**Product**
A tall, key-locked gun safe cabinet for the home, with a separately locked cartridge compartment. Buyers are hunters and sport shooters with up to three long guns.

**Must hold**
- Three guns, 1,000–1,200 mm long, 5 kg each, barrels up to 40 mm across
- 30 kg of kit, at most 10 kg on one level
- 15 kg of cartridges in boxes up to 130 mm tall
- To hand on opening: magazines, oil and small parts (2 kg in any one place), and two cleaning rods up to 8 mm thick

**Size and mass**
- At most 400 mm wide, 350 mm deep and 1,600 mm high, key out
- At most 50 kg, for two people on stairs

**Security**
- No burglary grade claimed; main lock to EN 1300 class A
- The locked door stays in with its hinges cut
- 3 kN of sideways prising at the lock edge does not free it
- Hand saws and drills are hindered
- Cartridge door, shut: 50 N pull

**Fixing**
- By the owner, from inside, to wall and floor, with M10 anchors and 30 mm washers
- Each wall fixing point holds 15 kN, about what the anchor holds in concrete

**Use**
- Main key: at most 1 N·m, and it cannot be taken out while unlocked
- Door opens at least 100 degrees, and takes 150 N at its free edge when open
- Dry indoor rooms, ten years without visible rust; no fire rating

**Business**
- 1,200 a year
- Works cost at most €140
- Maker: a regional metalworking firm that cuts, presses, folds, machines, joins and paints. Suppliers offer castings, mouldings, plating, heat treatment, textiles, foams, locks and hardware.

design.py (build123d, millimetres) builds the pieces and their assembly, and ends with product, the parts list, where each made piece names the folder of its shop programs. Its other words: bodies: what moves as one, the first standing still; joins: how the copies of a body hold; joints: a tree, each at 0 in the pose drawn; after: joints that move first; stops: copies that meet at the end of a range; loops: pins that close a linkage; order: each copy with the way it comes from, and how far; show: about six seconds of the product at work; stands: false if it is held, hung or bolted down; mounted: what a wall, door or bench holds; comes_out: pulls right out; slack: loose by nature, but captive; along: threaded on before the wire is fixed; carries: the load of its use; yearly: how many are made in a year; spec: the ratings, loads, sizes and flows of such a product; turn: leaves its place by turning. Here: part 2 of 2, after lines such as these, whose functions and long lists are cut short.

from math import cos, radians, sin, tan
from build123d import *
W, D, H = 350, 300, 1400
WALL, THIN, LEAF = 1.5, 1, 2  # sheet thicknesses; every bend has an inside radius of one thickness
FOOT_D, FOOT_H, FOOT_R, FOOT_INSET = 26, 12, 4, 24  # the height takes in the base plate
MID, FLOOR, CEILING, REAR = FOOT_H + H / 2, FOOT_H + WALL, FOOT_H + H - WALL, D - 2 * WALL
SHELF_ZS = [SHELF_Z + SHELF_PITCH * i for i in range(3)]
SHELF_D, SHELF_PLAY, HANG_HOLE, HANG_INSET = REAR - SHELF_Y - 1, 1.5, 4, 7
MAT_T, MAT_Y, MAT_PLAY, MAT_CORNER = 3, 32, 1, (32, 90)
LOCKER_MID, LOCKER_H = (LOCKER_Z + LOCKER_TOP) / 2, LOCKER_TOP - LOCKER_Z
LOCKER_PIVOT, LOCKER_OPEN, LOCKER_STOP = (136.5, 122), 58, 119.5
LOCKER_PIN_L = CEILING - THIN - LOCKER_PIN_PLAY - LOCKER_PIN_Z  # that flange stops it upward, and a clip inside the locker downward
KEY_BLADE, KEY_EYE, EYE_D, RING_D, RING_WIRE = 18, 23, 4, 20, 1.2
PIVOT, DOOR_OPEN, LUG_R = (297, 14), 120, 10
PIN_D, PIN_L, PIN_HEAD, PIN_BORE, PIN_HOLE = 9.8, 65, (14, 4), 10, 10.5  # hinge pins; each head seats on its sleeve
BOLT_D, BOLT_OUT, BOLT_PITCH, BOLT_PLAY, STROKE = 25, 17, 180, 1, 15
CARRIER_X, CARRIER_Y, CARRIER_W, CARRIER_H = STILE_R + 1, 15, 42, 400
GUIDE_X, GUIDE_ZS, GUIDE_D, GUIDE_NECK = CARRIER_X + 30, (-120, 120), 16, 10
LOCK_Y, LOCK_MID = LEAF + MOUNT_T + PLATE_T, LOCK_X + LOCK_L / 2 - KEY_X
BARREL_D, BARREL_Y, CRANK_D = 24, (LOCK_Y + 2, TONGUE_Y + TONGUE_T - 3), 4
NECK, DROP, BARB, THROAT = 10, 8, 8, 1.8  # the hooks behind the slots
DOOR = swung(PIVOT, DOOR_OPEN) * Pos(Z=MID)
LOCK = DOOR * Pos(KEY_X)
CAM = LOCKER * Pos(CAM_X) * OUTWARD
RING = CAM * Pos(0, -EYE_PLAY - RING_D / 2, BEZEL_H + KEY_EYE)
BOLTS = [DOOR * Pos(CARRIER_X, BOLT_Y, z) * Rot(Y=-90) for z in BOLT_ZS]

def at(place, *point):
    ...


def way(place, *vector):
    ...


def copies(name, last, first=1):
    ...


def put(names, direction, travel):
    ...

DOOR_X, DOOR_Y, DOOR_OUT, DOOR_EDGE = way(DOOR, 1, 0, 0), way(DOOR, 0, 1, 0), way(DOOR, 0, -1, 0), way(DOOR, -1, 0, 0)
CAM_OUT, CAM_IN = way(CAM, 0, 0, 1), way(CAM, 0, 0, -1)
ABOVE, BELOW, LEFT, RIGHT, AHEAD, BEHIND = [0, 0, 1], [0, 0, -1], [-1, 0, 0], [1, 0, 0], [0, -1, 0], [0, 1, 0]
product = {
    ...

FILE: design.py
    "joins": [
        # MIG seams. They are ground flush outside, and the sheets deburred, by hand before coating
        *[[a, b, "weld"] for a in ("Lock side-1", "Hinge side-1") for b in ("Bottom-1", "Top-1")],
        # MIG stitches and tacks
        *[[a, b, "weld"] for a in ("Jamb brace-1", "Divider-1") for b in ("Bottom-1", "Top-1")],
        ["Jamb brace-1", "Lock side-1", "weld"],  # along the jamb between the bolts; its lap is spot welded
        ["Hinge socket-1", "Bottom-1", "weld"], ["Hinge socket-2", "Top-1", "weld"],
        *[[a, "Door leaf-1", "weld"] for a in ("Bolt stile-1", "Bottom rail-1", "Top rail-1", "Lock mount-1", *copies("Guide stud", 2), *copies("Hinge sleeve", 2))],
        ["Bottom rail-1", "Bolt stile-1", "weld"], ["Top rail-1", "Bolt stile-1", "weld"],
        ["Hinge sleeve-1", "Bottom rail-1", "weld"], ["Hinge sleeve-2", "Top rail-1", "weld"],
        *[["Locker head-1", b, "weld"] for b in ("Lock side-1", "Divider-1", "Top-1")],
        # spot welds
        ["Base plate-1", "Bottom-1", "weld"],
        *[["Back-1", b, "weld"] for b in ("Lock side-1", "Hinge side-1", "Bottom-1", "Top-1")],
        *[[a, "Lock side-1", "weld"] for a in ("Locker floor-1", "Locker shelf-1", "Locker strike-1", *copies("Ledge", 3))],
        *[[a, "Divider-1", "weld"] for a in ("Locker floor-1", "Locker shelf-1", "Back-1", *copies("Ledge", 6, 4))],
        *[[f"Shelf-{i}", f"Ledge-{i + k}", "rests"] for i in (1, 2, 3) for k in (0, 3)],
        *[[a, "Door cover-1", "rests"] for a in ("Pocket-1", "Pocket-2", "Door rail-1")],  # each hangs by two hooks in slots
        ["Shelf bay mat-1", "Bottom-1", "rests"], ["Gun bay mat-1", "Bottom-1", "rests"],
        *[[a, "Bottom-1", "snap"] for a in copies("Foot", 4)],
        ["Barrel rest-1", "Magnetic strip-1", "glue"], ["Magnetic strip-1", "Back-1", "magnet"],
        ["Data plate-1", "Door cover-1", "glue"],
        *[[a, "Carrier-1", "press"] for a in copies("Clinch nut", 2)],  # clinched: the sheet flows into the nut's undercut
        ["Key ring-1", "Locker key-1", "linked"],
    ],

    "joints": [
        {"name": "door", "type": "hinge", "on": "cabinet", "moves": "door", "at": [*PIVOT, MID], "axis": ABOVE, "range": [-DOOR_OPEN, 0],
         "after": {"key": 180, "locker": -LOCKER_OPEN}},
        {"name": "key", "type": "hinge", "on": "door", "moves": "lock barrel", "at": at(LOCK, 0, LOCK_Y, 0), "axis": DOOR_Y, "range": [0, 180]},
        {"name": "key out", "type": "slide", "on": "lock barrel", "moves": "safe key", "at": at(LOCK, 0, LOCK_Y, 0), "axis": DOOR_OUT, "range": [0, 30], "comes_out": True},
        {"name": "bolts", "type": "slide", "on": "door", "moves": "carrier", "at": at(DOOR, GUIDE_X, CARRIER_Y, 0), "axis": DOOR_X, "range": [0, STROKE]},
        *[{"name": f"spin {i}", "type": "hinge", "on": "carrier", "moves": f"bolt {i}", "at": at(place, 0, 0, 0), "axis": DOOR_X} for i, place in enumerate(BOLTS, 1)],
        {"name": "locker", "type": "hinge", "on": "cabinet", "moves": "locker door", "at": [*LOCKER_PIVOT, LOCKER_MID], "axis": ABOVE,
         "range": [-LOCKER_OPEN, LOCKER_STOP - LOCKER_OPEN], "after": {"cam": 90, "spare": 90}},
        {"name": "cam", "type": "hinge", "on": "locker door", "moves": "cam", "at": at(CAM, 0, 0, 0), "axis": CAM_IN, "range": [0, 90]},
        {"name": "locker key out", "type": "slide", "on": "cam", "moves": "locker key", "at": at(CAM, 0, 0, 0), "axis": CAM_OUT, "range": [0, KEY_BLADE + 2], "comes_out": True},
        {"name": "spare", "type": "hinge", "on": "locker key", "moves": "spare key", "at": at(RING, 0, 0, 0), "axis": CAM_OUT, "slack": True},
    ],
    "loops": [{"between": ["carrier", "lock barrel"], "type": "slot", "at": at(LOCK, -STROKE / 2, BARREL_Y[1] + 1.5, 0), "axis": DOOR_Y, "along": ABOVE}],
    "stops": [
        {"joint": "door", "at": -DOOR_OPEN, "between": ["Door leaf-1", "Lock side-1"]},
        {"joint": "door", "at": 0, "between": ["Door leaf-1", "Hinge side-1"]},
        *[{"joint": "key", "at": end, "between": ["Lock barrel-1", "Lock tongue-1"]} for end in (0, 180)],  # these also end the bolts' stroke
        {"joint": "locker", "at": -LOCKER_OPEN, "between": ["Locker door-1", "Locker strike-1"]},
        {"joint": "locker", "at": LOCKER_STOP - LOCKER_OPEN, "between": ["Locker door-1", "Divider-1"]},
    ],
    # body and door are each welded up and powder coated before anything else is fitted to them; the coating has no step here
    "order": [
        {"put": ["Lock side-1"]},
        put(["Jamb brace-1", "Back-1"], RIGHT, 60),
        put([*copies("Ledge", 3), "Locker floor-1", "Locker shelf-1", "Locker head-1"], RIGHT, 200),
        put(["Locker strike-1"], RIGHT, 200),
        {"group": "divider", "steps": [{"put": ["Divider-1"]}, put(copies("Ledge", 6, 4), LEFT, 30)]},
        put(["@divider"], RIGHT, 220),
        {"group": "bottom", "steps": [{"put": ["Bottom-1"]}, put(["Hinge socket-1"], ABOVE, 100), put(["Base plate-1"], BELOW, 30)]},
        put(["@bottom"], BELOW, 120),
        {"group": "top", "steps": [{"put": ["Top-1"]}, put(["Hinge socket-2"], BELOW, 100)]},
        put(["@top"], ABOVE, 120),
        put(["Hinge side-1"], RIGHT, 60),
        put(copies("Foot", 4), BELOW, 20),
        {"put": ["Shelf bay mat-1"], "turn": {"at": [WALL + MAT_PLAY + MAT_T, 0, FLOOR + MAT_T], "axis": AHEAD, "angle": 70}, "path": [[50, 0, 50], [0, -320, 0]]},
        {"put": ["Gun bay mat-1"], "turn": {"at": [W - WALL - MAT_PLAY - MAT_T, 0, FLOOR + MAT_T], "axis": BEHIND, "angle": 70}, "path": [[-50, 0, 50], [0, -320, 0]]},
        *[{"put": [f"Shelf-{i}"], "turn": {"at": [WALL + SHELF_PLAY, 0, z], "axis": AHEAD, "angle": 65}, "path": [[50, 0, 0], [0, -320, 0]]} for i, z in enumerate(SHELF_ZS, 1)],
        {"group": "rest", "steps": [{"put": ["Barrel rest-1"]}, put(["Magnetic strip-1"], BEHIND, 20)]},
        {"put": ["@rest"], "path": [[0, -195, 0], [-60, 0, 0], [0, -130, 0]]},
        {"group": "locker door", "steps": [
            {"put": ["Locker door-1"]},
            put(["Cam lock body-1", "Cam lock barrel-1"], CAM_OUT, 40),
            put(["Cam lock nut-1"], CAM_IN, 30), put(["Cam-1"], CAM_IN, 20), put(["Cam screw-1"], CAM_IN, 20),
            {"group": "keys", "steps": [{"put": ["Key ring-1"]}, {"put": copies("Locker key", 2), "along": "Key ring-1"}]},
            put(["@keys"], CAM_OUT, 40)]},
        put(["@locker door"], AHEAD, 160),
        put(["Locker washer-1"], AHEAD, 160),
        {"put": ["Locker pin-1"], "path": [[0, 0, -LOCKER_PIN_L - 20], [-30, 0, 0], [0, -160, 0]]},
        {"put": ["Locker clip-1"], "path": [[-60, 0, 0], [0, 0, 40], [-25, -60, 0], [0, -100, 0]]},
        {"group": "door", "steps": [
            {"put": ["Door leaf-1"]},
            put(["Lock mount-1", "Bolt stile-1", *copies("Guide stud", 2)], DOOR_Y, 60),
            {"group": "bottom rail", "steps": [{"put": ["Bottom rail-1"]}, put(["Hinge sleeve-1"], ABOVE, 30)]},
            put(["@bottom rail"], DOOR_Y, 60),
            {"group": "top rail", "steps": [{"put": ["Top rail-1"]}, put(["Hinge sleeve-2"], BELOW, 30)]},
            put(["@top rail"], DOOR_Y, 60),
            put(["Drill plate-1"], DOOR_Y, 60),
            {"group": "carrier", "steps": [{"put": ["Carrier-1"]}, put(copies("Clinch nut", 2), DOOR_OUT, 10)]},
            put(["@carrier"], DOOR_Y, 60),
            put(copies("Guide washer", 2), DOOR_Y, 50), put(copies("Guide nut", 2), DOOR_Y, 50),
            put(copies("Bolt", 3), DOOR_EDGE, 70), put(copies("Bolt clip", 3), DOOR_Y, 40),
            put(["Lock case-1", "Lock tongue-1", "Lock barrel-1"], DOOR_Y, 60),
            put(copies("Lock washer", 4), DOOR_Y, 60),
            put([*copies("Lock screw", 4), *copies("Tongue screw", 2)], DOOR_Y, 60),
            put(["Keyhole trim-1"], DOOR_OUT, 20), put(copies("Trim screw", 2), DOOR_OUT, 20)]},
        {"put": ["Thrust washer-1"], "path": [[0, 0, 5], [0, -40, 0]]},
        put(["@door"], DOOR_EDGE, 90),
        {"put": ["Hinge pin-1"], "path": [[0, 0, PIN_L + 5], way(DOOR, -40, 50, 0)]},
        {"put": ["Hinge pin-2"], "path": [[0, 0, -PIN_L - 5], way(DOOR, -40, 50, 0)]},
        put(copies("Set screw", 2), DOOR_Y, 40),
        {"group": "cover", "steps": [
            {"put": ["Door cover-1"]}, put(["Rod hanger-1", "Rod guide-1", "Data plate-1"], DOOR_Y, 20), put(copies("Rivet", 4), DOOR_Y, 40)]},
        {"put": ["@cover"], "path": [way(DOOR, 0, 55, 0), [0, -100, 0]]},
        put(copies("Cover screw", 13), DOOR_Y, 20),
        {"put": ["Pocket-1", "Pocket-2", "Door rail-1"], "path": [[0, 0, DROP + 1], way(DOOR, 0, 20, 0)]},
        put(["Safe key-1"], DOOR_OUT, 40),
    ],
    "show": [
        {"move": {"cam": 90, "spare": 90, "key": 180}, "seconds": 0.8},
        {"move": {"locker": -LOCKER_OPEN}, "seconds": 0.7},
        {"move": {"cam": 0, "spare": 0}, "seconds": 0.4},
        {"move": {"door": -DOOR_OPEN}, "seconds": 1.3},
        {"move": {"key": 0}, "seconds": 0.7},
        {"move": {"key": 180}, "seconds": 0.7},
        {"move": {"door": 0}, "seconds": 1.3},
        {"move": {"cam": 90, "spare": 90}, "seconds": 0.4},
        {"move": {"locker": 0}, "seconds": 0.6},
        {"move": {"cam": 0, "spare": 0, "key": 0}, "seconds": 0.6},
    ],

    "carries": [{"on": [copy], "newtons": load} for load, names in (
        (150, ["Gun bay mat-1"]), (100, [*copies("Shelf", 3), "Locker floor-1"]), (50, ["Locker shelf-1"]), (20, [*copies("Pocket", 2), "Door rail-1"]), (10, ["Rod hanger-1"])) for copy in names],
    "stands": False, "mounted": ["Back-1", "Bottom-1"],  # by the owner's wall and floor anchors, which are not supplied
    "spec": {"size": [None, None, FOOT_H + H], "grams": 43600,
             "work": [{"drive": "key", "by": "finger", "out": "bolts", "travel": STROKE, "newtons": 10}],
             "loads": [{"joint": "door", "newtons": 150}, {"joint": "locker", "newtons": 50}]},
}
